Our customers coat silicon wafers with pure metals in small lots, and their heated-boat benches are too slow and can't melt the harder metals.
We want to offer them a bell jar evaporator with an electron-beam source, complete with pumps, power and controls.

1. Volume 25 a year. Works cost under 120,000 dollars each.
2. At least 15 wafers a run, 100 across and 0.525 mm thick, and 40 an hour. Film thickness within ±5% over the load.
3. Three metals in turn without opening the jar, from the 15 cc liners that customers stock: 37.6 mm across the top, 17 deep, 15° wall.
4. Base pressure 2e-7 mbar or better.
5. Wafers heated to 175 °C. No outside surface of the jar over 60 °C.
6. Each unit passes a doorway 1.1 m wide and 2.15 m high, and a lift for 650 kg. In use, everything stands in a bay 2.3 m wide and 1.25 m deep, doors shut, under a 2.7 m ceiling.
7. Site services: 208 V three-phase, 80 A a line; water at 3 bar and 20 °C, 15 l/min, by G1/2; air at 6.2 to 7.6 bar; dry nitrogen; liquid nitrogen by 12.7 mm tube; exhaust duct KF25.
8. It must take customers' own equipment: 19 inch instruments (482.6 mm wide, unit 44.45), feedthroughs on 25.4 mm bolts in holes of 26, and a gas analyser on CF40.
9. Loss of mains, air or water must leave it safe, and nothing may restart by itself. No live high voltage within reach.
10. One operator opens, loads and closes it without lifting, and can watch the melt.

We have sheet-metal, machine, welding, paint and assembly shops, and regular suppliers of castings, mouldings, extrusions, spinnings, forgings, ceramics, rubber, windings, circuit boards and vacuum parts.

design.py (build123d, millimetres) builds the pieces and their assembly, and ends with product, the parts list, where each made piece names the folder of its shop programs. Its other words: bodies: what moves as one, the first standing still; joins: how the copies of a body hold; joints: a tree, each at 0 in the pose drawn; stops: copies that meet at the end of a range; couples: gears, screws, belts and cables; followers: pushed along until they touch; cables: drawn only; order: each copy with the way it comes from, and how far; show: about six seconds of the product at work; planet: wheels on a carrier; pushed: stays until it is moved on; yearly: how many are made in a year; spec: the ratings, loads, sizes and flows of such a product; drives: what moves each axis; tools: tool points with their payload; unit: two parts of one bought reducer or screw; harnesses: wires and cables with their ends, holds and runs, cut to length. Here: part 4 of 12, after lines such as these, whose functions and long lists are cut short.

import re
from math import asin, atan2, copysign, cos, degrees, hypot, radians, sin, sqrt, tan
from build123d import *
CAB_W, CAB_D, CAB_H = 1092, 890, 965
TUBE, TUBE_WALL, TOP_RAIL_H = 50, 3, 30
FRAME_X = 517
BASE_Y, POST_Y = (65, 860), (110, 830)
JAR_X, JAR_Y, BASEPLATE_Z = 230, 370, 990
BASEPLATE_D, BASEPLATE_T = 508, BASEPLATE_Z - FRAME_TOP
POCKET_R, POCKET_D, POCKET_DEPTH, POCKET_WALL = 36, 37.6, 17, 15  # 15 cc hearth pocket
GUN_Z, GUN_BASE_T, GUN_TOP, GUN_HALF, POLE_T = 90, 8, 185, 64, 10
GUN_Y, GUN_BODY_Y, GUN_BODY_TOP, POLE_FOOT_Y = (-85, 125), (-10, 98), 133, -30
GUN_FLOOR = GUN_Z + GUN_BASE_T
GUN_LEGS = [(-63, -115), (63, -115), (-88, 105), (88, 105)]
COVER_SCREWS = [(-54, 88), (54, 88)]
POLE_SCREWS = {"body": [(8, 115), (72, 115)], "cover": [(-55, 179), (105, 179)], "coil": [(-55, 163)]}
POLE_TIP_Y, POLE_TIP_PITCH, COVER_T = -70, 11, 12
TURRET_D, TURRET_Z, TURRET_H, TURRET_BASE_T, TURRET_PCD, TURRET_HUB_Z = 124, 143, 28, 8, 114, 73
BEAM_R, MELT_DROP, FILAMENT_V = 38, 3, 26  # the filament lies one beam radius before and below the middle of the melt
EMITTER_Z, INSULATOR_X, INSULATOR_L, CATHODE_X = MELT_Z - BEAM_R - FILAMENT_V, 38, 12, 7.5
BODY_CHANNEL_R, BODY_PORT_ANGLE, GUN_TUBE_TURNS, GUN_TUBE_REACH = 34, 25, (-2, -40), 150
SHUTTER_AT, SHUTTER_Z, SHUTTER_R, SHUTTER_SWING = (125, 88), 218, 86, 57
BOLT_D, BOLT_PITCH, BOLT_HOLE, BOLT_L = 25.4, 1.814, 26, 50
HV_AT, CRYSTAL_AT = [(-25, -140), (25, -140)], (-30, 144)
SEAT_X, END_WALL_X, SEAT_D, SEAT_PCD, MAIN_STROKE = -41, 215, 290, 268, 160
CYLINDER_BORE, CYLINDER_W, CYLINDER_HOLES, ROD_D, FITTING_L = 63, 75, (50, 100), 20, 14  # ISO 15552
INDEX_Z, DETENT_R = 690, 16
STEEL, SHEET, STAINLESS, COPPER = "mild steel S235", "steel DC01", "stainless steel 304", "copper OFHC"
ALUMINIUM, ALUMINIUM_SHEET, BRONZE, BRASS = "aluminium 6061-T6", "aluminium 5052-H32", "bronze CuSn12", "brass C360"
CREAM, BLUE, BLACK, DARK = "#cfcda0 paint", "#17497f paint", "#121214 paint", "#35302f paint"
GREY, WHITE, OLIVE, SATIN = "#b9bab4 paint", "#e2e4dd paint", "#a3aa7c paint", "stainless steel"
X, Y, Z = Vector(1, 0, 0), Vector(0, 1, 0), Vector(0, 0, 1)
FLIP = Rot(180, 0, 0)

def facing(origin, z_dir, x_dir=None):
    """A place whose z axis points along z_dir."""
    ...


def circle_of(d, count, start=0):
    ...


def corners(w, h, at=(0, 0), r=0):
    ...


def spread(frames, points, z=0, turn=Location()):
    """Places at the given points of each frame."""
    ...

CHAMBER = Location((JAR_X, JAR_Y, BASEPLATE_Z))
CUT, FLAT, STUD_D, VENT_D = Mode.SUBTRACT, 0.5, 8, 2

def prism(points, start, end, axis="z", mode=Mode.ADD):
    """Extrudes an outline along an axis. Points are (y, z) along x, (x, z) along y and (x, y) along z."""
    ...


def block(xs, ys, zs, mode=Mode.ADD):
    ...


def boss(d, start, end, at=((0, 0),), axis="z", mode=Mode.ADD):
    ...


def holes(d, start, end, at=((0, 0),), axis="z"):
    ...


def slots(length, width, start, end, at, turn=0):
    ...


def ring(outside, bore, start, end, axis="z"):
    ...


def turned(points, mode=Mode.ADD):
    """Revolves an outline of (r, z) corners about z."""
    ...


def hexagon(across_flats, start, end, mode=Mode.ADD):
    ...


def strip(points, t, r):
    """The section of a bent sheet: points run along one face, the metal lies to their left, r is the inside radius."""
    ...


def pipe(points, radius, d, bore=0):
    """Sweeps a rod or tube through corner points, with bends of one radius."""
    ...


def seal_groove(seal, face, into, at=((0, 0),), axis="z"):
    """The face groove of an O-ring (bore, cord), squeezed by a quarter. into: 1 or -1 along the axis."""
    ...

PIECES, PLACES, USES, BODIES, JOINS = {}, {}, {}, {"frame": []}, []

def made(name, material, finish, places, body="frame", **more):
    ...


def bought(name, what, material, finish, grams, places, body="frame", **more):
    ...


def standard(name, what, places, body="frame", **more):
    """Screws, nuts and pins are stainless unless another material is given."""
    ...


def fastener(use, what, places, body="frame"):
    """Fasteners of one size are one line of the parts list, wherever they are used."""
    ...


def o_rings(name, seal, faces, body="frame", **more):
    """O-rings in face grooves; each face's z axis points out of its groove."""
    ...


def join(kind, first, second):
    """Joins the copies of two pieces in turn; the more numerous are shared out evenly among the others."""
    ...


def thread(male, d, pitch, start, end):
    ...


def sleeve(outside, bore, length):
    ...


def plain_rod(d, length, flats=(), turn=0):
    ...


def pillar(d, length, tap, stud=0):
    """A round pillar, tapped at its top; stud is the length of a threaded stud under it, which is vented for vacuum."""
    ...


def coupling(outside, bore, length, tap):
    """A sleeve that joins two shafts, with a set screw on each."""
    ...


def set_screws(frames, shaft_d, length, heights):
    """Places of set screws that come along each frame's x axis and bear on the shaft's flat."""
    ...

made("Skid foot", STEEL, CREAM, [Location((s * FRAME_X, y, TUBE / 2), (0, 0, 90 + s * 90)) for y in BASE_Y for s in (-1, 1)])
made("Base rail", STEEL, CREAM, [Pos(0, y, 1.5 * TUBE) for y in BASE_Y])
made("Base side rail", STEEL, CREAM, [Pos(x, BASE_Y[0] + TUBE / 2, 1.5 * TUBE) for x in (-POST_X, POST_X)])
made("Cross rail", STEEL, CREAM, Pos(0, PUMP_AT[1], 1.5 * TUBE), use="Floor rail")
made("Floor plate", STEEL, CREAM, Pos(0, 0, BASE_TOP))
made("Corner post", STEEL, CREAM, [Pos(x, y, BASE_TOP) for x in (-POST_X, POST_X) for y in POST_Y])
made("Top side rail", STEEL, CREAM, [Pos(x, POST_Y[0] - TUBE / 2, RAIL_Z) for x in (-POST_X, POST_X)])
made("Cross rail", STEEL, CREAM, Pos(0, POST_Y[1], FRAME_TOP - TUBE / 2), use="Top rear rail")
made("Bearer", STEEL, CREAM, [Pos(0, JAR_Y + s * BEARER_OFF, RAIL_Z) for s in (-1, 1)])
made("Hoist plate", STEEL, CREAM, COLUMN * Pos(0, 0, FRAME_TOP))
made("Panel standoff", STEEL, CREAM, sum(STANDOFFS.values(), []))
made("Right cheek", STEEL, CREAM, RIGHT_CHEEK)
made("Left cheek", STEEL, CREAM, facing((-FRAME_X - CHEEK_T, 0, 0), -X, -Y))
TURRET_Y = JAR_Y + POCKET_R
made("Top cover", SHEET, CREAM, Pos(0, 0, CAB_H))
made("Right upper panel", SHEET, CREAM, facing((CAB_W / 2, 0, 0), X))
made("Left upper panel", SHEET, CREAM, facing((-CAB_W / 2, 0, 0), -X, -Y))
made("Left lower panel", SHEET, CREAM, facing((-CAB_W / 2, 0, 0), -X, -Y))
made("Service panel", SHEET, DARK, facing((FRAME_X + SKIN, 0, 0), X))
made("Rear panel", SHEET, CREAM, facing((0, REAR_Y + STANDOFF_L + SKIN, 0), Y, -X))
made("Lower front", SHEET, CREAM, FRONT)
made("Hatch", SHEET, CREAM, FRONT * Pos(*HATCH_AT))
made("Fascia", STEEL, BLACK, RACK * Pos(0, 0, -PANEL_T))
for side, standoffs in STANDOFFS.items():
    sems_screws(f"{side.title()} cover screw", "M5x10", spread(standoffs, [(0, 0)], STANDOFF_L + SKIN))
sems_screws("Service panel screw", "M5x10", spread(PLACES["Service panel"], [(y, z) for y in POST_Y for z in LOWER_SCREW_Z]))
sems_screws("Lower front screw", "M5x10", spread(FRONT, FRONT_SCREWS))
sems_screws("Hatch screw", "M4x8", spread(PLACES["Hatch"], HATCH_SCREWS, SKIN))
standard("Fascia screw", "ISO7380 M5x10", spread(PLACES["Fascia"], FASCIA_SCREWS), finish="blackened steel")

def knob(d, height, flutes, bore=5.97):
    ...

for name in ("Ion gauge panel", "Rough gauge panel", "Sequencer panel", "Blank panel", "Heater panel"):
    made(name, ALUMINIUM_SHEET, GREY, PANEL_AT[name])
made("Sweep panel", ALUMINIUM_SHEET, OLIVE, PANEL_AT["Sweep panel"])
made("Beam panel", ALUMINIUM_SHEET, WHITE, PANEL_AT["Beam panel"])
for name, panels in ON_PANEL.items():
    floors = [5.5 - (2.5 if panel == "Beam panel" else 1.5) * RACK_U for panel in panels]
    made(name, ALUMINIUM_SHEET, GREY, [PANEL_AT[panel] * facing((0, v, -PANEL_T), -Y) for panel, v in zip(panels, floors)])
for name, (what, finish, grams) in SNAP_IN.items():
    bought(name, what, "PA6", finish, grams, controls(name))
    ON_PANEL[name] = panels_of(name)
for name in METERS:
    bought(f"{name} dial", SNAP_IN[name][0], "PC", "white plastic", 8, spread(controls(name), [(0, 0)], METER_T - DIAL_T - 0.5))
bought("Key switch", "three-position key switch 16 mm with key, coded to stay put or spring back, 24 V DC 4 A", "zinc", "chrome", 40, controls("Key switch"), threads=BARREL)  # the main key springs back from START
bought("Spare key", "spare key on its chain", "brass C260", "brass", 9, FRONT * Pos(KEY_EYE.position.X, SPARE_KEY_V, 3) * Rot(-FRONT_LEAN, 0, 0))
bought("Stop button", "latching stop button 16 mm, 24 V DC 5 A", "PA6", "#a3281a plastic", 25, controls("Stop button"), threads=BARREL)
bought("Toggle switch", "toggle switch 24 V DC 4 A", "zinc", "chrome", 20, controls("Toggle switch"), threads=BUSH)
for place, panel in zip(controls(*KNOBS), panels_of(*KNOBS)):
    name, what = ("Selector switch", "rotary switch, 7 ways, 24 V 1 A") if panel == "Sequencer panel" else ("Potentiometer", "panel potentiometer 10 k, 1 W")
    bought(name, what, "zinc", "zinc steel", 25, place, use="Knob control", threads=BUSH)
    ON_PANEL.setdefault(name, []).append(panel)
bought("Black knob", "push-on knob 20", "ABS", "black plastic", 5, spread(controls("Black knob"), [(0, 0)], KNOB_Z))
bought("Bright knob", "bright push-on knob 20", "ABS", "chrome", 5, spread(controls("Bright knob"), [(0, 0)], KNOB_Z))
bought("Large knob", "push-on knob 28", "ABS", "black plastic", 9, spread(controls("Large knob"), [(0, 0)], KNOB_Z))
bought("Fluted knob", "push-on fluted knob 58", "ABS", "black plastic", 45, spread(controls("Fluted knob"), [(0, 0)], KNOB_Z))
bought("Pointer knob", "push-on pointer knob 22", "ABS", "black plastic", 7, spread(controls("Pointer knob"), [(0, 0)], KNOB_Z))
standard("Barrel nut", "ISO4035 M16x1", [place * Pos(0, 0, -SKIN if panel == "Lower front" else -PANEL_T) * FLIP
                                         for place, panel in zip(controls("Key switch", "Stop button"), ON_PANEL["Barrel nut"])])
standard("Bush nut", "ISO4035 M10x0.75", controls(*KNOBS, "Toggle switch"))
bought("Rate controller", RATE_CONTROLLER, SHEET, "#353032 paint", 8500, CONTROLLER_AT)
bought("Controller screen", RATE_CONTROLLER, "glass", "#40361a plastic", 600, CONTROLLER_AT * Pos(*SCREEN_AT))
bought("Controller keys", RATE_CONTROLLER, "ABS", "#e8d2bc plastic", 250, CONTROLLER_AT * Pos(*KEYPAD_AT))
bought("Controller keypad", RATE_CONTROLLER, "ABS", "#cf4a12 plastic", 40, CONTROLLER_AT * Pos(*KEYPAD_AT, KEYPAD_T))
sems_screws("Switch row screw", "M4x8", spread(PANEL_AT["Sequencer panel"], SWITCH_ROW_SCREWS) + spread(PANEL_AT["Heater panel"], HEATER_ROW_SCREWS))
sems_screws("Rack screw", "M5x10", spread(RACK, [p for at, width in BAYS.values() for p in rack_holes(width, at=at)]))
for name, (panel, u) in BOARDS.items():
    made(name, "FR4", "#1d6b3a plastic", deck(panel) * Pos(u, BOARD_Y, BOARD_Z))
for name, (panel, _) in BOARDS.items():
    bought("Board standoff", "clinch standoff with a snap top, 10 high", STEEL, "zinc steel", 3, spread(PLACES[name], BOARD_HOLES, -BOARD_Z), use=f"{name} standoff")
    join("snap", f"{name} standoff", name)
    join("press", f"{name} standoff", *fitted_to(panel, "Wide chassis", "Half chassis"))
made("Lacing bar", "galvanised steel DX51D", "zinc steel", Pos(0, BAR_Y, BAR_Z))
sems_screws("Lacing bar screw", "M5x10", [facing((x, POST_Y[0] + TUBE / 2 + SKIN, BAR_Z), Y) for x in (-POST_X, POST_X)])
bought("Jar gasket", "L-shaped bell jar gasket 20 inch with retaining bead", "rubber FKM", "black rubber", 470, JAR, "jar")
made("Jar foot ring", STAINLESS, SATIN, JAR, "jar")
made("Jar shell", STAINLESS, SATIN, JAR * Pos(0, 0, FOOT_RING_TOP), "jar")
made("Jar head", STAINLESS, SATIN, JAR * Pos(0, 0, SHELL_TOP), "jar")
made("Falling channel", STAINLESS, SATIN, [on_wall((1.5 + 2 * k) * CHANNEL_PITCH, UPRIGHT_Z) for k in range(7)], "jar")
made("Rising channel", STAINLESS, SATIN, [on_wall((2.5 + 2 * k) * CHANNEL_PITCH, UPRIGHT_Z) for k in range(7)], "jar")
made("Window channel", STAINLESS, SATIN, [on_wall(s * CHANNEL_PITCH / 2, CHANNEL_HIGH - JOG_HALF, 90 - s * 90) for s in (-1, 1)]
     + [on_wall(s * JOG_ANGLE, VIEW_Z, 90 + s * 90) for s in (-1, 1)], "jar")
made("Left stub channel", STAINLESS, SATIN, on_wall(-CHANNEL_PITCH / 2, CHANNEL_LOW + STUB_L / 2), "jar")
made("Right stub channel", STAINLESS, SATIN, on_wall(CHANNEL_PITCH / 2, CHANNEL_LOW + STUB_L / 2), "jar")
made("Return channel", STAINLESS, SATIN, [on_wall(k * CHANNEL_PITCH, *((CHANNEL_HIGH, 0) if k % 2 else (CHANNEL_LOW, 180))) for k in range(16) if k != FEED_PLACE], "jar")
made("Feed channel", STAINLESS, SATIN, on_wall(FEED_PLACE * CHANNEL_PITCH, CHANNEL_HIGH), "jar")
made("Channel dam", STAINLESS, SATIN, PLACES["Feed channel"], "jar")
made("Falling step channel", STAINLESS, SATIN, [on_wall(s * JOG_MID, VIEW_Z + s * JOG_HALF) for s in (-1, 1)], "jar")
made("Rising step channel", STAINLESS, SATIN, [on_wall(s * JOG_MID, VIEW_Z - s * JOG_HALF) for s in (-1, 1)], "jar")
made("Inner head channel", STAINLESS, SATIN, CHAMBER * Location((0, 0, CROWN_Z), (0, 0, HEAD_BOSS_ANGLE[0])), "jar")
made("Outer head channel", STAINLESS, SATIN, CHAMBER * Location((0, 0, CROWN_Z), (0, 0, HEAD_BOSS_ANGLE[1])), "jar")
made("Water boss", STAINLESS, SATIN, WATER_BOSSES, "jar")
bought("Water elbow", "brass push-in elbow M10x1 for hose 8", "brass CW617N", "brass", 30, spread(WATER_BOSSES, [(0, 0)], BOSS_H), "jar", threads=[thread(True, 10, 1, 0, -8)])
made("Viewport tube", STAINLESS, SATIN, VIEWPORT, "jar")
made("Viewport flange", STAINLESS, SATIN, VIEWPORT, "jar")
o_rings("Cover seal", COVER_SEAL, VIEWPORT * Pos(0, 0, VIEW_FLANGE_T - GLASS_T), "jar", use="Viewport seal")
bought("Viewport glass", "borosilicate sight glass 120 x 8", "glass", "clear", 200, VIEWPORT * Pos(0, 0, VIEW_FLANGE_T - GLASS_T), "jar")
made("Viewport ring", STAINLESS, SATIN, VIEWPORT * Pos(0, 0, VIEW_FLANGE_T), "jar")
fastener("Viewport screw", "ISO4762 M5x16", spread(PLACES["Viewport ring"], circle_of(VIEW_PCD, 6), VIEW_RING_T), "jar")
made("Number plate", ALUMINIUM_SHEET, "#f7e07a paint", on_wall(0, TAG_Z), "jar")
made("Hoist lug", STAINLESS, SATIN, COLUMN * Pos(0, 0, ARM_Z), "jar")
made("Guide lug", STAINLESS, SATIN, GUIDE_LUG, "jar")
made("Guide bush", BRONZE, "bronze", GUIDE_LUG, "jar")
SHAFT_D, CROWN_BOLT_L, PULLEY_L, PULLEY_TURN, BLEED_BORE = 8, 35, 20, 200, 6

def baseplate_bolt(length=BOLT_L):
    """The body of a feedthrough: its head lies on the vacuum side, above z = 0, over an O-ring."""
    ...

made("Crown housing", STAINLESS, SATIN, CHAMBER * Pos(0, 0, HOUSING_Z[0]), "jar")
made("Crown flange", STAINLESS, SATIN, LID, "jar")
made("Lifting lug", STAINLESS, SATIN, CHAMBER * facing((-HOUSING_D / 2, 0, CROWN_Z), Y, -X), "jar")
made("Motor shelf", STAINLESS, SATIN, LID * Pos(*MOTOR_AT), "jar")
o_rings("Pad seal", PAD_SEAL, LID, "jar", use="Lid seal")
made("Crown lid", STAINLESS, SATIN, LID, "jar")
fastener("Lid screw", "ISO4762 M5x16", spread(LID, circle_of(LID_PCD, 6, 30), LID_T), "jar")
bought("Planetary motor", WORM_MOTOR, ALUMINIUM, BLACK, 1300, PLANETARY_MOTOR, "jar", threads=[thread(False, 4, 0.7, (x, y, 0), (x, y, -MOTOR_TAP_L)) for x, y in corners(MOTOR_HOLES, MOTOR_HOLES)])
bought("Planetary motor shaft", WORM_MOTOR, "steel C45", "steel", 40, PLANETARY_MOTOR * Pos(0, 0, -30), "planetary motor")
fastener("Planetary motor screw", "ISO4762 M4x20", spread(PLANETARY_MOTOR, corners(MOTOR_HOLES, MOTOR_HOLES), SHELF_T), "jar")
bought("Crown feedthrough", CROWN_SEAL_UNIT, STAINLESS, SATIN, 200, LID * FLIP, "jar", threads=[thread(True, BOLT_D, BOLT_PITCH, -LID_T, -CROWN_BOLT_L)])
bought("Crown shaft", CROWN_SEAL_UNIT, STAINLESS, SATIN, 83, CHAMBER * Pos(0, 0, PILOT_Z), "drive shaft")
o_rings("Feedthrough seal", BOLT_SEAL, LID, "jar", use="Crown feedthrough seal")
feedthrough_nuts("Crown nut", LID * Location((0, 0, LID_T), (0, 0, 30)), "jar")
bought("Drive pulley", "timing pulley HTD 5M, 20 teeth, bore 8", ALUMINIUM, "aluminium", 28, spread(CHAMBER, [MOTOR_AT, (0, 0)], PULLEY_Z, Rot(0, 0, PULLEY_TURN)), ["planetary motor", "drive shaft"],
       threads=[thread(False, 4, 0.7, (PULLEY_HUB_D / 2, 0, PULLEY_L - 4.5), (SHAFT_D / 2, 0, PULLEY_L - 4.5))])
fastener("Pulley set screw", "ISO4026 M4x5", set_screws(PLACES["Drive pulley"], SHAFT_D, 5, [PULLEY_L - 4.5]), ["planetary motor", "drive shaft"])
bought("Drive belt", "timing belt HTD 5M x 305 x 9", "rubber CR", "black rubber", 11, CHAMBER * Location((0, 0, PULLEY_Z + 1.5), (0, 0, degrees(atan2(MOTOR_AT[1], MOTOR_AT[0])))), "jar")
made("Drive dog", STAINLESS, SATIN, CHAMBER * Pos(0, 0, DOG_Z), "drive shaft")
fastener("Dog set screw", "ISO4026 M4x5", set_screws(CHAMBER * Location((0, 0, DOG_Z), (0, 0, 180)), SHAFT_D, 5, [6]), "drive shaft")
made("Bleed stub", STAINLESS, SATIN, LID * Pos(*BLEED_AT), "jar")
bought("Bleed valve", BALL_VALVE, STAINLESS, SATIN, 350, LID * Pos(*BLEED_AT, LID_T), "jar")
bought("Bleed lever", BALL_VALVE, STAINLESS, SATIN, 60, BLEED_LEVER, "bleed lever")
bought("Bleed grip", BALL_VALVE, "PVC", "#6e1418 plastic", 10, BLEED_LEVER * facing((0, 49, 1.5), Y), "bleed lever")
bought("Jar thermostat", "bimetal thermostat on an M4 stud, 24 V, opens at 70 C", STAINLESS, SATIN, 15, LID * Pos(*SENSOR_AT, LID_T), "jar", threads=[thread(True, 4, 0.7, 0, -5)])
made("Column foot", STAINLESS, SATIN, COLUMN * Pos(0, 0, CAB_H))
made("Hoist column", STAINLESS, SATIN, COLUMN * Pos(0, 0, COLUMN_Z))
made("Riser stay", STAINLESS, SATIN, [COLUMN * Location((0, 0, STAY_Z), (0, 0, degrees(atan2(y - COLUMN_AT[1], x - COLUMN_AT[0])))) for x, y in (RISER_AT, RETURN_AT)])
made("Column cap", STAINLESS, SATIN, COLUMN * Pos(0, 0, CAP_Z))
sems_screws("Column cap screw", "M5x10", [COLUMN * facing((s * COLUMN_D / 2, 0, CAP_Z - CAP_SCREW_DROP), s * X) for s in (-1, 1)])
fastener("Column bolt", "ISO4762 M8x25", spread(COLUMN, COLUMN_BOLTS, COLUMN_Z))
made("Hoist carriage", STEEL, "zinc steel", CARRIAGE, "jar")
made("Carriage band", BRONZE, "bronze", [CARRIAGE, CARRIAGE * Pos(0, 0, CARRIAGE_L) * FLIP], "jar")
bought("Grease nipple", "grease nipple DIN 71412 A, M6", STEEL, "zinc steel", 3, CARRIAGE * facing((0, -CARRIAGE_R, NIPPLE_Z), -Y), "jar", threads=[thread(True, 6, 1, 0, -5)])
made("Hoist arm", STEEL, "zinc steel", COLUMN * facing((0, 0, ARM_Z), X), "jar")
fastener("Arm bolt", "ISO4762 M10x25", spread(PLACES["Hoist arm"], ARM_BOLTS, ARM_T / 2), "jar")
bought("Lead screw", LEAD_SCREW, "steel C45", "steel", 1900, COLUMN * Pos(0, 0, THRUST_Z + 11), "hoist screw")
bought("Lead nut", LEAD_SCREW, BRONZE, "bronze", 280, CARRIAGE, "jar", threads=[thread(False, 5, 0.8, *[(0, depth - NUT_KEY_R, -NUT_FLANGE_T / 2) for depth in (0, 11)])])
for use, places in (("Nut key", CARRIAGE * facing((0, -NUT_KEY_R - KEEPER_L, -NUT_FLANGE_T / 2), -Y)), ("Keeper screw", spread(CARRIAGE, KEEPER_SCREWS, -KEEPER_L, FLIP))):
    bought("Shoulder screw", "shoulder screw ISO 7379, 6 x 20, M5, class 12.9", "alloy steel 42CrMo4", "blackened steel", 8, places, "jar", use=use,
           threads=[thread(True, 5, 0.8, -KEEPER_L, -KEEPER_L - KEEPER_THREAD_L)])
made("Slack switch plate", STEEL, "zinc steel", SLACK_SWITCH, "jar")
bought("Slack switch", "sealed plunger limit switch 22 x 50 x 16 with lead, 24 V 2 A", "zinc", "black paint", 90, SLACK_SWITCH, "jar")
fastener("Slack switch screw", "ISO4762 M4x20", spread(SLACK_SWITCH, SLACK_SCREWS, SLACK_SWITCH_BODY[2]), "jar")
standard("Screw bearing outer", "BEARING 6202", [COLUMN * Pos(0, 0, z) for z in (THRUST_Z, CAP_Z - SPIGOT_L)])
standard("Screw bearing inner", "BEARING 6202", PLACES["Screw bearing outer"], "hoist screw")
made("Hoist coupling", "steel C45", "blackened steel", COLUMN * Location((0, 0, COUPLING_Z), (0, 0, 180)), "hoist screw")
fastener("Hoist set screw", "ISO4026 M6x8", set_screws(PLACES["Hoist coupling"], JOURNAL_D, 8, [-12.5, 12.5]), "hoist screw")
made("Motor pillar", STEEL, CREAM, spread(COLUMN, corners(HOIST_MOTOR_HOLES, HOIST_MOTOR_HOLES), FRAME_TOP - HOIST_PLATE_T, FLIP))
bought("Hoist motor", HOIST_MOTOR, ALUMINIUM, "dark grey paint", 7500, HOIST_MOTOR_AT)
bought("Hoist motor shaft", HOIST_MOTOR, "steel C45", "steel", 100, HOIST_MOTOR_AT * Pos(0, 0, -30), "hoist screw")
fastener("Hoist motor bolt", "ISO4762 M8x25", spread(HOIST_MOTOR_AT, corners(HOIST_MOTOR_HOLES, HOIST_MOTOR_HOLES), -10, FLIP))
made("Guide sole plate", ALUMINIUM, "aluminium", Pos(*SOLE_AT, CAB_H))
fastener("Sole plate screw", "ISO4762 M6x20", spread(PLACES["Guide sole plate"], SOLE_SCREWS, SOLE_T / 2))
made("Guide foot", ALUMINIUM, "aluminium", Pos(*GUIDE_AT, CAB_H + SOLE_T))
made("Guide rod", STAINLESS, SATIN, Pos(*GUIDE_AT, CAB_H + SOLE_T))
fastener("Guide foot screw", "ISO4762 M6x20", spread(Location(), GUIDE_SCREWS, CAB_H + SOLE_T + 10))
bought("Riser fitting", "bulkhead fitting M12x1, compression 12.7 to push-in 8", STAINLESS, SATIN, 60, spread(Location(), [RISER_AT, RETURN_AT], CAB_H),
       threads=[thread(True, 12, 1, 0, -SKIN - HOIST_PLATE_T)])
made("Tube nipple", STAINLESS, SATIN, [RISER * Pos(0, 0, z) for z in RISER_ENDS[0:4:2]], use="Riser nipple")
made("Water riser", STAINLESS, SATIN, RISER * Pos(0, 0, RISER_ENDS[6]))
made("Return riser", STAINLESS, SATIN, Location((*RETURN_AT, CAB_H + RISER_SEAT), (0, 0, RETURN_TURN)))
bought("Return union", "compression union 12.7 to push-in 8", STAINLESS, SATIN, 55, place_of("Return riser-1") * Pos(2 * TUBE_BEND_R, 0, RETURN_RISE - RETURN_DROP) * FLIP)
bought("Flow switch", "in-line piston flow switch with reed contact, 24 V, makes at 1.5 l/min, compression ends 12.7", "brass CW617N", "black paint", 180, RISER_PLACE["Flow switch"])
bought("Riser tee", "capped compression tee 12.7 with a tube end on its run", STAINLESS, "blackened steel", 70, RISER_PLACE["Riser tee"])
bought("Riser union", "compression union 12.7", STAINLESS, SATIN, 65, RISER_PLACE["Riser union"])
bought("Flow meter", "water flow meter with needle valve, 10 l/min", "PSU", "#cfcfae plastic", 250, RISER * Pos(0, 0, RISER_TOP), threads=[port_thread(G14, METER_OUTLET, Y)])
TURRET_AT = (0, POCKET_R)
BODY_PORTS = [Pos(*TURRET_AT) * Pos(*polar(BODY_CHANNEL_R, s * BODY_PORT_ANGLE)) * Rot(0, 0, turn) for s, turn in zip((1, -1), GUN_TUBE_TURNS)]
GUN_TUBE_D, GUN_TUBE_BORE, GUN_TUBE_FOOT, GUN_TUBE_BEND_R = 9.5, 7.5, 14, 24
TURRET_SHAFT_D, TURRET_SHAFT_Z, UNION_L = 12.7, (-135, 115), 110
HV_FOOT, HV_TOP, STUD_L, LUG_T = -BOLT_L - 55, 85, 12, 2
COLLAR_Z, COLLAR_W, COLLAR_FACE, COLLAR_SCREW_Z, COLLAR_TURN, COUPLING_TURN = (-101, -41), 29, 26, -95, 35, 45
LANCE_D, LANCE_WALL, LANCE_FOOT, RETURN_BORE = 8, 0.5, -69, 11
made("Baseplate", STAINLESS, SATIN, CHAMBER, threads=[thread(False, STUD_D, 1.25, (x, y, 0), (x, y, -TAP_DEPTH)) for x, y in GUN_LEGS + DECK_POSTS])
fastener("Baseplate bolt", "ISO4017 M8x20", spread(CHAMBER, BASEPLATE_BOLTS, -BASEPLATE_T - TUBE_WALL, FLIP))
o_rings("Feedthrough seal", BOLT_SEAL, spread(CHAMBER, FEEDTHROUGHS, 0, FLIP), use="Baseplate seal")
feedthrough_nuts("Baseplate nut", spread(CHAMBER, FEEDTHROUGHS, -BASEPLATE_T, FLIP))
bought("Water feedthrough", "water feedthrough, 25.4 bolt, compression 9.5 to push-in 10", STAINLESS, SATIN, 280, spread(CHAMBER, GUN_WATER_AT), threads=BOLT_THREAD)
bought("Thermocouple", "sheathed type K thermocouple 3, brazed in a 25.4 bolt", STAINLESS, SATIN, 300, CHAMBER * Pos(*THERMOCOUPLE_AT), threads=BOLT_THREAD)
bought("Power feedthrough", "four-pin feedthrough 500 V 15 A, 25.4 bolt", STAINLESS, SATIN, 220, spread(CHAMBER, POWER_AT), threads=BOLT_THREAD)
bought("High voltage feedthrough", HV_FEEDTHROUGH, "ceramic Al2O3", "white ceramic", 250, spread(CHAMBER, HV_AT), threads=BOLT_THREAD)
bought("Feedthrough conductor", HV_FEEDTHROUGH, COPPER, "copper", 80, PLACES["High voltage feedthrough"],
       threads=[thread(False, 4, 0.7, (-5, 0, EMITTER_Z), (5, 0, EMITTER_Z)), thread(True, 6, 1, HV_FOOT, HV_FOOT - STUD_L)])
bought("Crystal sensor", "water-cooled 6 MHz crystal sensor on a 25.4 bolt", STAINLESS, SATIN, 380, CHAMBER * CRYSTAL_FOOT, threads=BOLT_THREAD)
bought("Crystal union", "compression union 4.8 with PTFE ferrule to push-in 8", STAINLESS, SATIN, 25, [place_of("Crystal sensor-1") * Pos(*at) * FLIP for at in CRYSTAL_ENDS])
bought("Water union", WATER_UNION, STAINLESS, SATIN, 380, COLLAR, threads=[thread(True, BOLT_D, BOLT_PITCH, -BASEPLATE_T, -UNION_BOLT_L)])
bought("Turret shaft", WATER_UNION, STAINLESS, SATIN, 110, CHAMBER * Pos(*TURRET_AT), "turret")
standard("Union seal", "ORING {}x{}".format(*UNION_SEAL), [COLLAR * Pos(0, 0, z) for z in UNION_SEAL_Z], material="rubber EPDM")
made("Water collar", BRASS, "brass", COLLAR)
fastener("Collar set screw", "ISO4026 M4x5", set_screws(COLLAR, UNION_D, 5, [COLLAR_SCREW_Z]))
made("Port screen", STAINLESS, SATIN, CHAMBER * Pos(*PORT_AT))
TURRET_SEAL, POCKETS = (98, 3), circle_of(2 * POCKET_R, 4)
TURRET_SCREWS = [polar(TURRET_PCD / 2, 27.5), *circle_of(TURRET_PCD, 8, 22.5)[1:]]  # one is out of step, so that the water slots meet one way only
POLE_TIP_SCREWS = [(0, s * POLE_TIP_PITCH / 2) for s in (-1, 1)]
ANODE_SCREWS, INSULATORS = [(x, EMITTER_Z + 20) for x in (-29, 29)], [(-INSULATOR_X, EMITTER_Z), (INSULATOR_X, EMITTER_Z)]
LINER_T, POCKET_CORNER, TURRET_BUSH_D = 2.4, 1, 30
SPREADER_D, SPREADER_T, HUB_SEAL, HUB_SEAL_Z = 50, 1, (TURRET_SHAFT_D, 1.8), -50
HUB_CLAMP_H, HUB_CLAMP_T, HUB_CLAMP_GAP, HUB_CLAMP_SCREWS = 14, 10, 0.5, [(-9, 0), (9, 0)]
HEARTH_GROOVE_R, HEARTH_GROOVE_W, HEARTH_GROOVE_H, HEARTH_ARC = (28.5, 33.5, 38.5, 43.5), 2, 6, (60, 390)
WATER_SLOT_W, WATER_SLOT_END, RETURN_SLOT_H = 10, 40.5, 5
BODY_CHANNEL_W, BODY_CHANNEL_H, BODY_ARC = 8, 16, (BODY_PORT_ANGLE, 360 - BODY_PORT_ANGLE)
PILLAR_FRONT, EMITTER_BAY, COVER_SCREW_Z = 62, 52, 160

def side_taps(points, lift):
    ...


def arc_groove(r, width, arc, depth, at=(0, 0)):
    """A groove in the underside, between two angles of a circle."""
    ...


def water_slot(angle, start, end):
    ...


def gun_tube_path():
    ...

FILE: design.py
def make_gun_water_tube():
    with BuildPart() as part:
        pipe(gun_tube_path(), GUN_TUBE_BEND_R, GUN_TUBE_D, GUN_TUBE_BORE)
    return part.part


def make_gun_body():
    """Water-cooled copper: it sinks anode, poles and magnet, and the cover through the two pillars behind the turret."""
    height, top = GUN_BODY_TOP - GUN_FLOOR, GUN_TOP - COVER_T - GUN_FLOOR
    with BuildPart() as part:
        block((-GUN_HALF, GUN_HALF), GUN_BODY_Y, (0, height))
        for s in (-1, 1):
            block((s * 30, s * GUN_HALF), (PILLAR_FRONT, GUN_BODY_Y[1]), (height, top))
        holes(TURRET_D + 4.5, height, top, [TURRET_AT])
        holes(TURRET_BUSH_D, 0, height, [TURRET_AT])
        arc_groove(BODY_CHANNEL_R, BODY_CHANNEL_W, BODY_ARC, BODY_CHANNEL_H, TURRET_AT)
        holes(5.5, 0, top, COVER_SCREWS)
        holes(10, 0, COVER_SCREW_Z - GUN_FLOOR, COVER_SCREWS)
        side_taps(POLE_SCREWS["body"], GUN_FLOOR)
        holes(3, GUN_BODY_Y[0], GUN_BODY_Y[0] + 8, [(x, z - GUN_FLOOR) for x, z in ANODE_SCREWS + INSULATORS], "y")
    return part.part


def make_turret_bush():
    seat = TURRET_BUSH_D / 2 + 0.02
    with BuildPart() as part:
        turned([(12.05, -20), (seat - 0.5, -20), (seat, -18), (seat, 0), (22, 0), (22, 2), (12.05, 2)])
    return part.part


def make_turret_base():
    hub, shaft_top, bore, seat = TURRET_HUB_Z - TURRET_Z, TURRET_SHAFT_Z[1] + 2 - TURRET_Z, RETURN_BORE / 2, SPREADER_D / 2 + 0.1
    with BuildPart() as part:
        turned([(bore, -SPREADER_T), (seat, -SPREADER_T), (seat, 0), (TURRET_D / 2, 0), (TURRET_D / 2, -TURRET_BASE_T), (12, -TURRET_BASE_T), (12, hub), (TURRET_SHAFT_D / 2, hub),
                (TURRET_SHAFT_D / 2, shaft_top), (bore, shaft_top)])
        water_slot(HEARTH_ARC[1], -RETURN_SLOT_H, 0)
        holes(HUB_SEAL[0] + 1.6 * HUB_SEAL[1], HUB_SEAL_Z - 1.25, HUB_SEAL_Z + 1.25)
        seal_groove(TURRET_SEAL, 0, -1)
        holes(4.5, -TURRET_BASE_T, 0, TURRET_SCREWS)
        holes(7.5, -TURRET_BASE_T, 4.2 - TURRET_BASE_T, TURRET_SCREWS)
        block((-12, 0), (-12, 12), (hub, hub + HUB_CLAMP_H), CUT)
        holes(3, 0, 12, [(y, hub + HUB_CLAMP_H / 2) for y, _ in HUB_CLAMP_SCREWS], "x")
    return part.part


def make_turret_clamp():  # the cap of the split hub, which grips the thin water shaft all round
    with BuildPart() as part:
        block((-13, 13), (1 - HUB_CLAMP_H / 2, HUB_CLAMP_H / 2 - 1), (HUB_CLAMP_GAP, HUB_CLAMP_T))
        holes(TURRET_SHAFT_D, -HUB_CLAMP_H, HUB_CLAMP_H, axis="y")
        holes(3.4, 0, HUB_CLAMP_T, HUB_CLAMP_SCREWS)
    return part.part


def make_water_spreader():  # parts the feed slot above it from the return slot beneath
    return sleeve(SPREADER_D, LANCE_D, SPREADER_T)


def make_water_lance():
    return sleeve(LANCE_D, LANCE_D - 2 * LANCE_WALL, TURRET_Z - LANCE_FOOT)


def pocket_cone(inset):
    """The profile of a hearth pocket, with its mouth on z = 0."""
    top, depth = POCKET_D / 2 - inset, POCKET_DEPTH - inset
    return [(0, 0), (top, 0), (top - depth * tan(radians(POCKET_WALL)), -depth, POCKET_CORNER), (0, -depth)]


def make_turret():
    with BuildPart() as pocket:
        turned(pocket_cone(0))
    with BuildPart() as part:
        boss(TURRET_D, 0, TURRET_H)
        for r in HEARTH_GROOVE_R:
            arc_groove(r, HEARTH_GROOVE_W, HEARTH_ARC, HEARTH_GROOVE_H)
        water_slot(HEARTH_ARC[0], 0, HEARTH_GROOVE_H)
        with Locations(*[(x, y, TURRET_H) for x, y in POCKETS]):
            add(pocket.part, mode=CUT)
        holes(4, 0, 9, TURRET_SCREWS)
    return part.part


def make_pocket_liner():
    with BuildPart() as part:
        turned(pocket_cone(0))
        turned(pocket_cone(LINER_T), CUT)
    return part.part


def make_charge():
    with BuildPart() as part:
        turned(pocket_cone(LINER_T))
        holes(POCKET_D, -MELT_DROP, 0)
    return part.part


def make_pole_plate():
    height = GUN_TOP - GUN_FLOOR
    with BuildPart() as part:
        prism([(POLE_FOOT_Y, 0), (GUN_Y[1], 0), (GUN_Y[1], height), (GUN_Y[0], height), (GUN_Y[0], 35)], -POLE_T / 2, POLE_T / 2)
        holes(5.5, -POLE_T, POLE_T, [(y, z - GUN_FLOOR) for y, z in sum(POLE_SCREWS.values(), [])])
        holes(4, height - 9, height, [(POLE_TIP_Y + y, 0) for _, y in POLE_TIP_SCREWS], "y")
    return part.part


def make_pole_tip():
    with BuildPart() as part:
        prism([(-42, -12, 5), (7, -12, 1), (7, 12, 1), (-42, 12, 5)], 0, 3)
        slots(34, 4.5, 0, 3, [(-14, y) for _, y in POLE_TIP_SCREWS])
    return part.part


def make_gun_magnet():
    with BuildPart() as part:
        block((-GUN_HALF, GUN_HALF), (0, 24), (0, 60))
    return part.part


def make_gun_cover():
    half = [(22, GUN_Y[0]), (22, -30, 4), (46, -10, 6), (10, 28, 10)]
    with BuildPart() as part:
        block((-GUN_HALF, GUN_HALF), GUN_Y, (-COVER_T, 0))
        prism(half + [(-p[0], *p[1:]) for p in half[::-1]], -COVER_T, 0, mode=CUT)
        side_taps(POLE_SCREWS["cover"], GUN_TOP)
        holes(5, -COVER_T, 8 - COVER_T, COVER_SCREWS)
    return part.part


def make_sweep_coil():
    """The beam rises through the middle of its window."""
    beam = -2 * BEAM_R - POLE_SCREWS["coil"][0][0]
    with BuildPart() as part:
        block((-GUN_HALF, GUN_HALF), (-25, 8), (-9, 9))
        block((-32, 32), (beam - 16, 0), (-9, 9))
        block((-22, 22), (beam - 11, beam + 13), (-9, 9), CUT)
        side_taps([(0, 0)], 0)
    return part.part


TURRET = CHAMBER * Pos(*TURRET_AT, TURRET_Z)
POLE_X = GUN_HALF + POLE_T / 2
made("Gun leg", STAINLESS, SATIN, spread(CHAMBER, GUN_LEGS), threads=[thread(True, STUD_D, 1.25, 0, -STUD_L)])
made("Gun base", STAINLESS, SATIN, CHAMBER * Pos(0, 0, GUN_Z))
fastener("Gun leg screw", "ISO4017 M6x16 vented", spread(CHAMBER, GUN_LEGS, GUN_FLOOR))
made("Gun body", COPPER, "copper", CHAMBER * Pos(0, 0, GUN_FLOOR))
made("Gun water tube", STAINLESS, SATIN, [CHAMBER * port for port in BODY_PORTS])
fastener("Gun cover screw", "ISO7380 M5x20 vented", spread(CHAMBER, COVER_SCREWS, COVER_SCREW_Z, FLIP))
made("Turret bush", "bronze CuAl10", "bronze", CHAMBER * Pos(*TURRET_AT, GUN_BODY_TOP))
made("Turret base", STAINLESS, SATIN, TURRET, "turret")
made("Water spreader", STAINLESS, SATIN, TURRET * Pos(0, 0, -SPREADER_T), "turret")
made("Water lance", STAINLESS, SATIN, CHAMBER * Pos(*TURRET_AT, LANCE_FOOT), "turret")
standard("Hub seal", "ORING {}x{}".format(*HUB_SEAL), TURRET * Pos(0, 0, HUB_SEAL_Z), "turret", material="rubber FKM")
o_rings("Turret seal", TURRET_SEAL, TURRET, "turret")
made("Turret", COPPER, "copper", TURRET, "turret")
fastener("Turret screw", "ISO4762 M4x10 vented", spread(TURRET, TURRET_SCREWS, 4.2 - TURRET_BASE_T, FLIP), "turret")
made("Turret clamp", STAINLESS, SATIN, CHAMBER * facing((*TURRET_AT, TURRET_HUB_Z + HUB_CLAMP_H / 2), -X), "turret")
fastener("Turret clamp screw", "ISO4762 M3x16 molybdenum", spread(PLACES["Turret clamp"], HUB_CLAMP_SCREWS, HUB_CLAMP_T), "turret")
bought("Pocket liner", "graphite crucible liner 15 cc", "graphite", "graphite", 10, spread(TURRET, POCKETS, TURRET_H), "turret")
bought("Charge", "aluminium evaporation slug", ALUMINIUM, "aluminium", 20, spread(TURRET, POCKETS, TURRET_H), "turret", prop=True)
made("Pole plate", STEEL, "nickel", [CHAMBER * facing((s * POLE_X, 0, GUN_FLOOR), X) for s in (-1, 1)])
fastener("Pole screw", "ISO7380 M5x20 vented", [CHAMBER * facing((s * (GUN_HALF + POLE_T), y, z), s * X) for s in (-1, 1) for y, z in sum(POLE_SCREWS.values(), [])])
made("Pole tip", "stainless steel 430", SATIN, [CHAMBER * Location((s * POLE_X, POLE_TIP_Y, GUN_TOP), (0, 0, 90 - s * 90)) for s in (-1, 1)])
fastener("Pole tip screw", "ISO4762 M4x10 vented", spread(PLACES["Pole tip"], POLE_TIP_SCREWS, 3))
# At 10 kV, 9 mT bends the beam on BEAM_R: forward through the anode, up through the sweep coil, between the pole tips that trim it, and down on the melt.
bought("Gun magnet", "alnico bar magnet 128 x 24 x 60, stabilised at 9 mT between its poles", "cast iron", "dark grey steel", 1340, CHAMBER * Pos(0, GUN_Y[1] - 24, GUN_FLOOR))
made("Gun cover", COPPER, "copper", CHAMBER * Pos(0, 0, GUN_TOP))
bought("Sweep coil", "canned two-axis beam sweep coil 12 V 3 A", STAINLESS, SATIN, 450, CHAMBER * Pos(0, *POLE_SCREWS["coil"][0]),
       threads=[thread(False, 5, 0.8, (s * GUN_HALF, 0, 0), (s * (GUN_HALF - 12), 0, 0)) for s in (-1, 1)])
join("braze", "Gun body", "Gun base")
join("braze", "Gun water tube", "Gun base")
join("crimp", "Water feedthrough", "Gun water tube")
join("press", "Turret bush", "Gun body")
join("clamp", "Turret clamp", "Turret shaft")
join("weld", "Water spreader", "Turret base")
join("weld", "Water lance", "Water spreader")
join("rests", "Pocket liner", "Turret")
join("rests", "Charge", "Pocket liner")
join("magnet", "Gun magnet", "Pole plate")

# Emitter. Its frame lies on the gun body's front: x across, y up, z forward.
BAR_T, SHIM_T, CATHODE_T, CATHODE_W, CLAMP_T, WIRE_D, LEAD_T = 4, 1, 7, 13, 3, 0.8, 1.5
CLAMP_V, FILAMENT_X, FORMER_V, LEAD_W = 15, 4, 9, 10
ANODE_T, ANODE_HALF, ANODE_GAP, ANODE_V = 1.5, 20, 10, (12, 28, 39)
SHIELD_FLOOR, SHIELD_H = 2, 8
BAR_BACK = SHIELD_FLOOR + INSULATOR_L
CATHODE_FACE = BAR_BACK + BAR_T + SHIM_T + CATHODE_T
CATHODES = [(-CATHODE_X, 0), (CATHODE_X, 0)]


def make_insulator_shield():  # shades the earthed half of the ceramic from vapour
    with BuildPart() as part:
        ring(16, 3.2, 0, SHIELD_H)
        holes(14, SHIELD_FLOOR, SHIELD_H)
    return part.part


def make_emitter_insulator():
    with BuildPart() as part:
        boss(10, 0, INSULATOR_L)
        boss(3, -8, 0)
        holes(3, INSULATOR_L - 5, INSULATOR_L)
    return part.part


def make_emitter_bar():
    with BuildPart() as part:
        prism(corners(2 * INSULATOR_X + 12, 10, r=4), 0, BAR_T)
        holes(3.4, 0, BAR_T, [(x, 0) for x, _ in INSULATORS])
        holes(3, 0, BAR_T, CATHODES)
    return part.part


def make_cathode_shim():  # one flat ceramic under both blocks
    with BuildPart() as part:
        prism(corners(2 * CATHODE_X + CATHODE_W, 10, r=1), 0, SHIM_T)
        holes(3.4, 0, SHIM_T, CATHODES)
    return part.part


def make_cathode_block():
    with BuildPart() as part:
        block((-CATHODE_W / 2, CATHODE_W / 2), (-6, 20), (-CATHODE_T, 0))
        holes(5, -CATHODE_T, 0)
        holes(3, -CATHODE_T, 0, [(0, CLAMP_V), (0, FORMER_V)])
    return part.part


def make_cathode_bush():
    with BuildPart() as part:
        turned([(1.6, -8), (2.45, -8), (2.45, 0), (4, 0), (4, 2.5), (1.6, 2.5)])
    return part.part


def make_filament_clamp():
    with BuildPart() as part:
        prism(corners(CATHODE_W, 10), WIRE_D, WIRE_D + CLAMP_T)
        block((CATHODE_W / 2 - 3, CATHODE_W / 2), (-5, 5), (0, WIRE_D))
        holes(3.4, 0, WIRE_D + CLAMP_T)
    return part.part


def make_filament():
    with BuildPart() as part:
        boss(4, -FILAMENT_X - 1, FILAMENT_X + 1, [(0, 1.4)], "x")
        holes(2, -FILAMENT_X - 1, FILAMENT_X + 1, [(0, 1.4)], "x")
        boss(WIRE_D, LEAD_W / 2 - FILAMENT_V, 0, [(-FILAMENT_X, 0), (FILAMENT_X, 0)], "y")  # the legs stand on the leads' edges
    return part.part

def make_beam_former():
    half = CATHODE_X + CATHODE_W / 2
    with BuildPart() as part:
        prism(strip([(FILAMENT_V + 2, 12), (FILAMENT_V + 6, 12), (FILAMENT_V + 6, 0), (6, 0)], 0.5, 0.5), -half, half, "x")
        block((CATHODE_W / 2 - CATHODE_X, half), (6, 22), (-1, 1), CUT)
        holes(3.2, -1, 1, [(-CATHODE_X, FORMER_V)])
    return part.part


def make_anode():
    """A bridge round the cathode, with the beam's slot before the filament."""
    front, (low, shoulder, top) = CATHODE_FACE + ANODE_GAP, ANODE_V
    half = [(ANODE_HALF, front), (ANODE_HALF, 0), (35, 0)]
    with BuildPart() as part:
        prism(strip([(-x, w) for x, w in half[::-1]] + half, ANODE_T, ANODE_T), low, top, "y")
        for s in (-1, 1):
            block((s * 15, s * 40), (shoulder, top), (0, 2 * front), CUT)
        slots(22, 10, front, front + ANODE_T, [(0, FILAMENT_V + 1)])
        holes(3.4, 0, ANODE_T, [(x, z - EMITTER_Z) for x, z in ANODE_SCREWS])
    return part.part


def make_filament_lead():
    side, reach = HV_AT[1][0] + 5 - CATHODE_X, GUN_BODY_Y[0] - HV_AT[1][1] - CATHODE_FACE
    with BuildPart() as part:
        prism(strip([(-5.5, 0), (side + LEAD_T, 0), (side + LEAD_T, reach + 6)], LEAD_T, LEAD_T), -LEAD_W / 2, LEAD_W / 2, "y")
        holes(5, 0, LEAD_T)
        holes(4.5, side, side + LEAD_T, [(0, reach)], "x")
    return part.part


EMITTER = CHAMBER * facing((0, GUN_BODY_Y[0], EMITTER_Z), -Y)
CATHODE_HANDS = [EMITTER * Location((x, 0, CATHODE_FACE), (0, 0, 0 if x > 0 else 180)) for x, _ in CATHODES]
made("Insulator shield", STAINLESS, SATIN, spread(EMITTER, [(x, 0) for x, _ in INSULATORS]))
bought("Emitter insulator", f"alumina standoff 10 x {INSULATOR_L}, M3 stud and insert", "ceramic Al2O3", "white ceramic", 5, spread(PLACES["Insulator shield"], [(0, 0)], SHIELD_FLOOR),
       threads=[thread(True, 3, 0.5, 0, -8), thread(False, 3, 0.5, INSULATOR_L, INSULATOR_L - 5)])
made("Emitter bar", STAINLESS, SATIN, EMITTER * Pos(0, 0, BAR_BACK))
fastener("Emitter screw", "ISO4762 M3x8 vented molybdenum", spread(PLACES["Emitter insulator"], [(0, 0)], INSULATOR_L + BAR_T))
made("Cathode shim", "ceramic Al2O3", "white ceramic", EMITTER * Pos(0, 0, BAR_BACK + BAR_T))
made("Cathode block", "molybdenum", "steel", spread(EMITTER, CATHODES, CATHODE_FACE))
# Blocks, leads and their screws are all molybdenum, so the contacts stay tight when hot
made("Filament lead", "molybdenum", "steel", CATHODE_HANDS)
made("Cathode bush", "ceramic Al2O3", "white ceramic", spread(EMITTER, CATHODES, CATHODE_FACE + LEAD_T))
fastener("Cathode screw", "ISO4762 M3x16 molybdenum", spread(EMITTER, CATHODES, CATHODE_FACE + LEAD_T + 2.5))
made("Filament clamp", "molybdenum", "steel", [Pos(0, 0, CLAMP_V) * hand for hand in CATHODE_HANDS])
fastener("Filament screw", "ISO4762 M3x8 vented molybdenum", spread(PLACES["Filament clamp"], [(0, 0)], WIRE_D + CLAMP_T))
bought("Filament", "tungsten coil filament 12 V 40 A", "tungsten", "steel", 1, EMITTER * Pos(0, FILAMENT_V, CATHODE_FACE + WIRE_D / 2))
made("Beam former", "tantalum", "steel", EMITTER * Pos(0, 0, CATHODE_FACE - CATHODE_T))
fastener("Former screw", "ISO4762 M3x8 vented molybdenum", spread(PLACES["Beam former"], [(-CATHODE_X, FORMER_V)], -0.5, FLIP))
made("Anode", "tantalum", "steel", EMITTER)
fastener("Anode screw", "ISO4762 M3x8 vented molybdenum", spread(EMITTER, [(x, z - EMITTER_Z) for x, z in ANODE_SCREWS], ANODE_T))
fastener("Terminal screw", "ISO4762 M4x10 vented", [CHAMBER * facing((x + s * (5 + LEAD_T), y, EMITTER_Z), s * X) for s, (x, y) in zip((-1, 1), HV_AT)])

# ---------------------------------------------------------------- pocket index drive

GEARBOX_HOLES, GEARBOX_HALF, GEARBOX_SHAFT_L = [(-13, 15), (13, 15)], JAR_X - END_WALL_X, 45
INDEX_RAIL_T, DETENT_GAP, DETENT_BALL_D, DETENT_HOLE_D = 12, 1, 5, 4
INDEX = Location((JAR_X, TURRET_Y, INDEX_Z))
INDEX_RAIL = facing((FRAME_X - INDEX_RAIL_T, TURRET_Y, INDEX_Z), X)
INDEX_KNOB_X = CAB_W / 2 + 4
BALL_SINK = sqrt(DETENT_BALL_D**2 - DETENT_HOLE_D**2) / 2


def make_mitre_gearbox():
    with BuildPart() as part:
        prism(corners(40, 40, (0, 2), 3), -GEARBOX_HALF, GEARBOX_HALF, "x")
        holes(SHAFT_D + 0.1, 0, 22)
        holes(SHAFT_D + 0.1, 4.2, GEARBOX_HALF, axis="x")
        holes(4.5, -GEARBOX_HALF, GEARBOX_HALF, GEARBOX_HOLES, "x")
    return part.part


def make_gearbox_shaft():
    length = GEARBOX_SHAFT_L - 4.2
    return plain_rod(SHAFT_D, length, [(length - 12, length)])


def make_index_coupling():
    return coupling(18, SHAFT_D, 30, 4)


def make_upright_index_shaft():
    length = BASEPLATE_Z + TURRET_SHAFT_Z[0] - INDEX_Z - GEARBOX_SHAFT_L - 4
    return plain_rod(SHAFT_D, length, [(2, 11), (length - 11, length - 2)])


def make_knob_shaft():
    start = JAR_X + GEARBOX_SHAFT_L + 2
    length, detent = INDEX_KNOB_X + 10 - start, INDEX_RAIL.position.X - DETENT_GAP - 11 - start
    return plain_rod(SHAFT_D, length, [(2, 11), (detent - 4, detent + 4), (length - 9, length - 1)])


def make_index_rail():
    with BuildPart() as part:
        block((POST_Y[0] + TUBE / 2 - TURRET_Y, POST_Y[1] - TUBE / 2 - TURRET_Y), (-15, 15), (0, INDEX_RAIL_T))
        holes(12, 0, INDEX_RAIL_T)
        holes(8, 0, INDEX_RAIL_T, [(DETENT_R, 0)])
    return part.part


def make_index_bush():
    return sleeve(12.03, SHAFT_D + 0.1, INDEX_RAIL_T + DETENT_GAP)


def make_detent_disc():
    with BuildPart() as part:
        turned([(SHAFT_D / 2, 0), (22, 0), (22, 5), (9, 5), (9, 17), (SHAFT_D / 2, 17)])
        holes(DETENT_HOLE_D, 0, 5, circle_of(2 * DETENT_R, 4))
        holes(4, 0, 9, [(0, 11)], "x")
    return part.part


def make_ball_plunger():
    with BuildPart() as part:
        boss(8, 0, 16)
        holes(DETENT_BALL_D + 0.1, 0, 5)
        hexagon(4, 13, 16, CUT)
    return part.part


def make_plunger_ball():
    with BuildPart() as part:
        Sphere(DETENT_BALL_D / 2)
    return part.part


def make_index_knob():
    with BuildPart() as part:
        add(knob(50, 22, 8, SHAFT_D))
        holes(4, 0, 25, [(0, 5)], "x")
    return part.part


MITRE_GEARBOX, PLUNGER = "mitre gearbox 1:1, shafts 8", "spring ball plunger M8, 20 N, with a nylon thread lock patch"
bought("Mitre gearbox", MITRE_GEARBOX, ALUMINIUM, "aluminium", 140, INDEX)
bought("Gearbox shaft", MITRE_GEARBOX, STAINLESS, SATIN, 16, [INDEX * facing((4.2, 0, 0), X), INDEX * Location((0, 0, 4.2), (0, 0, COUPLING_TURN))], ["index knob", "turret"])
fastener("Gearbox screw", "ISO4762 M4x40", spread(INDEX * facing((GEARBOX_HALF, 0, 0), X), GEARBOX_HOLES))
INDEX_BODIES = ["turret", "turret", "index knob"]
made("Index coupling", "stainless steel 303", SATIN, [CHAMBER * Location((*TURRET_AT, TURRET_SHAFT_Z[0] - 1), (0, 0, COUPLING_TURN)),
                                                     INDEX * Location((0, 0, GEARBOX_SHAFT_L + 1), (0, 0, COUPLING_TURN)), INDEX * facing((GEARBOX_SHAFT_L + 1, 0, 0), X)], INDEX_BODIES)
fastener("Coupling set screw", "ISO4026 M4x5", set_screws(PLACES["Index coupling"], SHAFT_D, 5, [-7.5, 7.5]), INDEX_BODIES)
made("Upright index shaft", STAINLESS, SATIN, INDEX * Location((0, 0, GEARBOX_SHAFT_L + 2), (0, 0, COUPLING_TURN)), "turret")
made("Knob shaft", STAINLESS, SATIN, INDEX * facing((GEARBOX_SHAFT_L + 2, 0, 0), X), "index knob")
made("Index rail", STEEL, CREAM, INDEX_RAIL)
made("Index bush", BRONZE, "bronze", INDEX_RAIL * Pos(0, 0, -DETENT_GAP))
made("Detent disc", "stainless steel 303", SATIN, INDEX_RAIL * Pos(0, 0, -DETENT_GAP) * FLIP, "index knob")
fastener("Detent set screw", "ISO4026 M4x5", set_screws(PLACES["Detent disc"], SHAFT_D, 5, [11]), "index knob")
bought("Ball plunger", PLUNGER, STAINLESS, SATIN, 4, INDEX_RAIL * Pos(DETENT_R, 0), threads=[thread(True, 8, 1.25, 0, 16)])
bought("Plunger ball", PLUNGER, STAINLESS, SATIN, 0.5, INDEX_RAIL * Pos(DETENT_R, 0, BALL_SINK - DETENT_GAP), "detent ball")
bought("Index knob", "fluted knob 50, bore 8, with set screw thread", "bakelite", "black plastic", 50, facing((INDEX_KNOB_X, TURRET_Y, INDEX_Z), X), "index knob",
       threads=[thread(False, 4, 0.7, (22, 0, 5), (SHAFT_D / 2, 0, 5))])
fastener("Knob set screw", "ISO4026 M4x5", set_screws(PLACES["Index knob"], SHAFT_D, 5, [5]), "index knob")
join("weld", "Index rail", "Corner post-3")
join("weld", "Index rail", "Corner post-4")
join("press", "Index bush", "Index rail")

# ---------------------------------------------------------------- shutter

SHUTTER_SHAFT_Z, SHUTTER_POST_Z, ACTUATOR_Z, ACTUATOR_PORTS, BLADE_T = (-83, 38), 14, -55, (-42, -58), 2
SHUTTER_BOLT_L = 10 - ACTUATOR_Z
BLADE_HEEL = 6.2  # the blade lies against a step on its post, so that it can't turn on its screw


def make_shutter_feedthrough():
    with BuildPart() as part:
        baseplate_bolt(SHUTTER_BOLT_L)
        holes(SHAFT_D + 0.1, -SHUTTER_BOLT_L, 10)
    return part.part


def make_shutter_shaft():
    length = SHUTTER_SHAFT_Z[1] - SHUTTER_SHAFT_Z[0]
    return plain_rod(SHAFT_D, length, [(length - 24, length)])


def make_shutter_actuator():
    with BuildPart() as part:
        turned([(0, -70), (25, -70, 3), (25, -20), (18, -20), (18, 0), (BOLT_D / 2, 0), (BOLT_D / 2, -10), (8.05, -10), (8.05, -50), (0, -50)])
        boss(12, 20, 25 + FITTING_L, [(0, z) for z in ACTUATOR_PORTS], "y")
    return part.part


def make_shutter_actuator_hub():
    with BuildPart() as part:
        boss(16, -50, -12)
        holes(SHAFT_D, SHUTTER_SHAFT_Z[0] - ACTUATOR_Z, -12)
    return part.part


def make_shutter_post():
    top = SHUTTER_Z - SHUTTER_POST_Z
    with BuildPart() as part:
        add(pillar(18, top + BLADE_T, 6))
        block((-9, BLADE_HEEL), (-9, 9), (top, top + BLADE_T), CUT)
        holes(SHAFT_D, 0, SHUTTER_SHAFT_Z[1] - SHUTTER_POST_Z)
        holes(4, 0, 9, [(0, 12)], "x")
    return part.part


def make_shutter_blade():
    """A flat plate that swings 12 above the beam's crest. Shut, it shades 60 degrees round the melt."""
    rim = [(x - hypot(*SHUTTER_AT), y, 10) for x, y in circle_of(2 * SHUTTER_R / cos(radians(15)), 12, 15)[1:-1]]
    with BuildPart() as part:
        prism([(BLADE_HEEL, 12, 4), *rim, (BLADE_HEEL, -12, 4)], -BLADE_T, 0)
        holes(6.6, -BLADE_T, 0)
    return part.part


SHUTTER = CHAMBER * Location((*SHUTTER_AT, 0), (0, 0, degrees(atan2(SHUTTER_AT[1], SHUTTER_AT[0]))))
SHUTTER_SEAL_UNIT, VANE_ACTUATOR = "rotary vacuum feedthrough on ball bearings, long 25.4 bolt, shaft 8", "pneumatic vane actuator, adjustable to 60 degrees, 1 N m at 6 bar"
bought("Shutter feedthrough", SHUTTER_SEAL_UNIT, STAINLESS, SATIN, 290, SHUTTER, threads=[thread(True, BOLT_D, BOLT_PITCH, -BASEPLATE_T, -SHUTTER_BOLT_L)])
bought("Shutter shaft", SHUTTER_SEAL_UNIT, STAINLESS, SATIN, 42, SHUTTER * Pos(0, 0, SHUTTER_SHAFT_Z[0]), "shutter")
bought("Shutter actuator", VANE_ACTUATOR, ALUMINIUM, "aluminium", 230, SHUTTER * Pos(0, 0, ACTUATOR_Z), threads=[thread(False, BOLT_D, BOLT_PITCH, 0, -10)])

bought("Shutter actuator hub", VANE_ACTUATOR, STAINLESS, SATIN, 50, SHUTTER * Pos(0, 0, ACTUATOR_Z), "shutter")
made("Shutter post", STAINLESS, SATIN, SHUTTER * Pos(0, 0, SHUTTER_POST_Z), "shutter")
fastener("Shutter set screw", "ISO4026 M4x5", set_screws(PLACES["Shutter post"], SHAFT_D, 5, [12]), "shutter")
made("Shutter blade", STAINLESS, SATIN, SHUTTER * Pos(0, 0, SHUTTER_Z + BLADE_T), "shutter")
fastener("Shutter screw", "ISO4017 M6x16 vented", SHUTTER * Pos(0, 0, SHUTTER_Z + BLADE_T), "shutter")
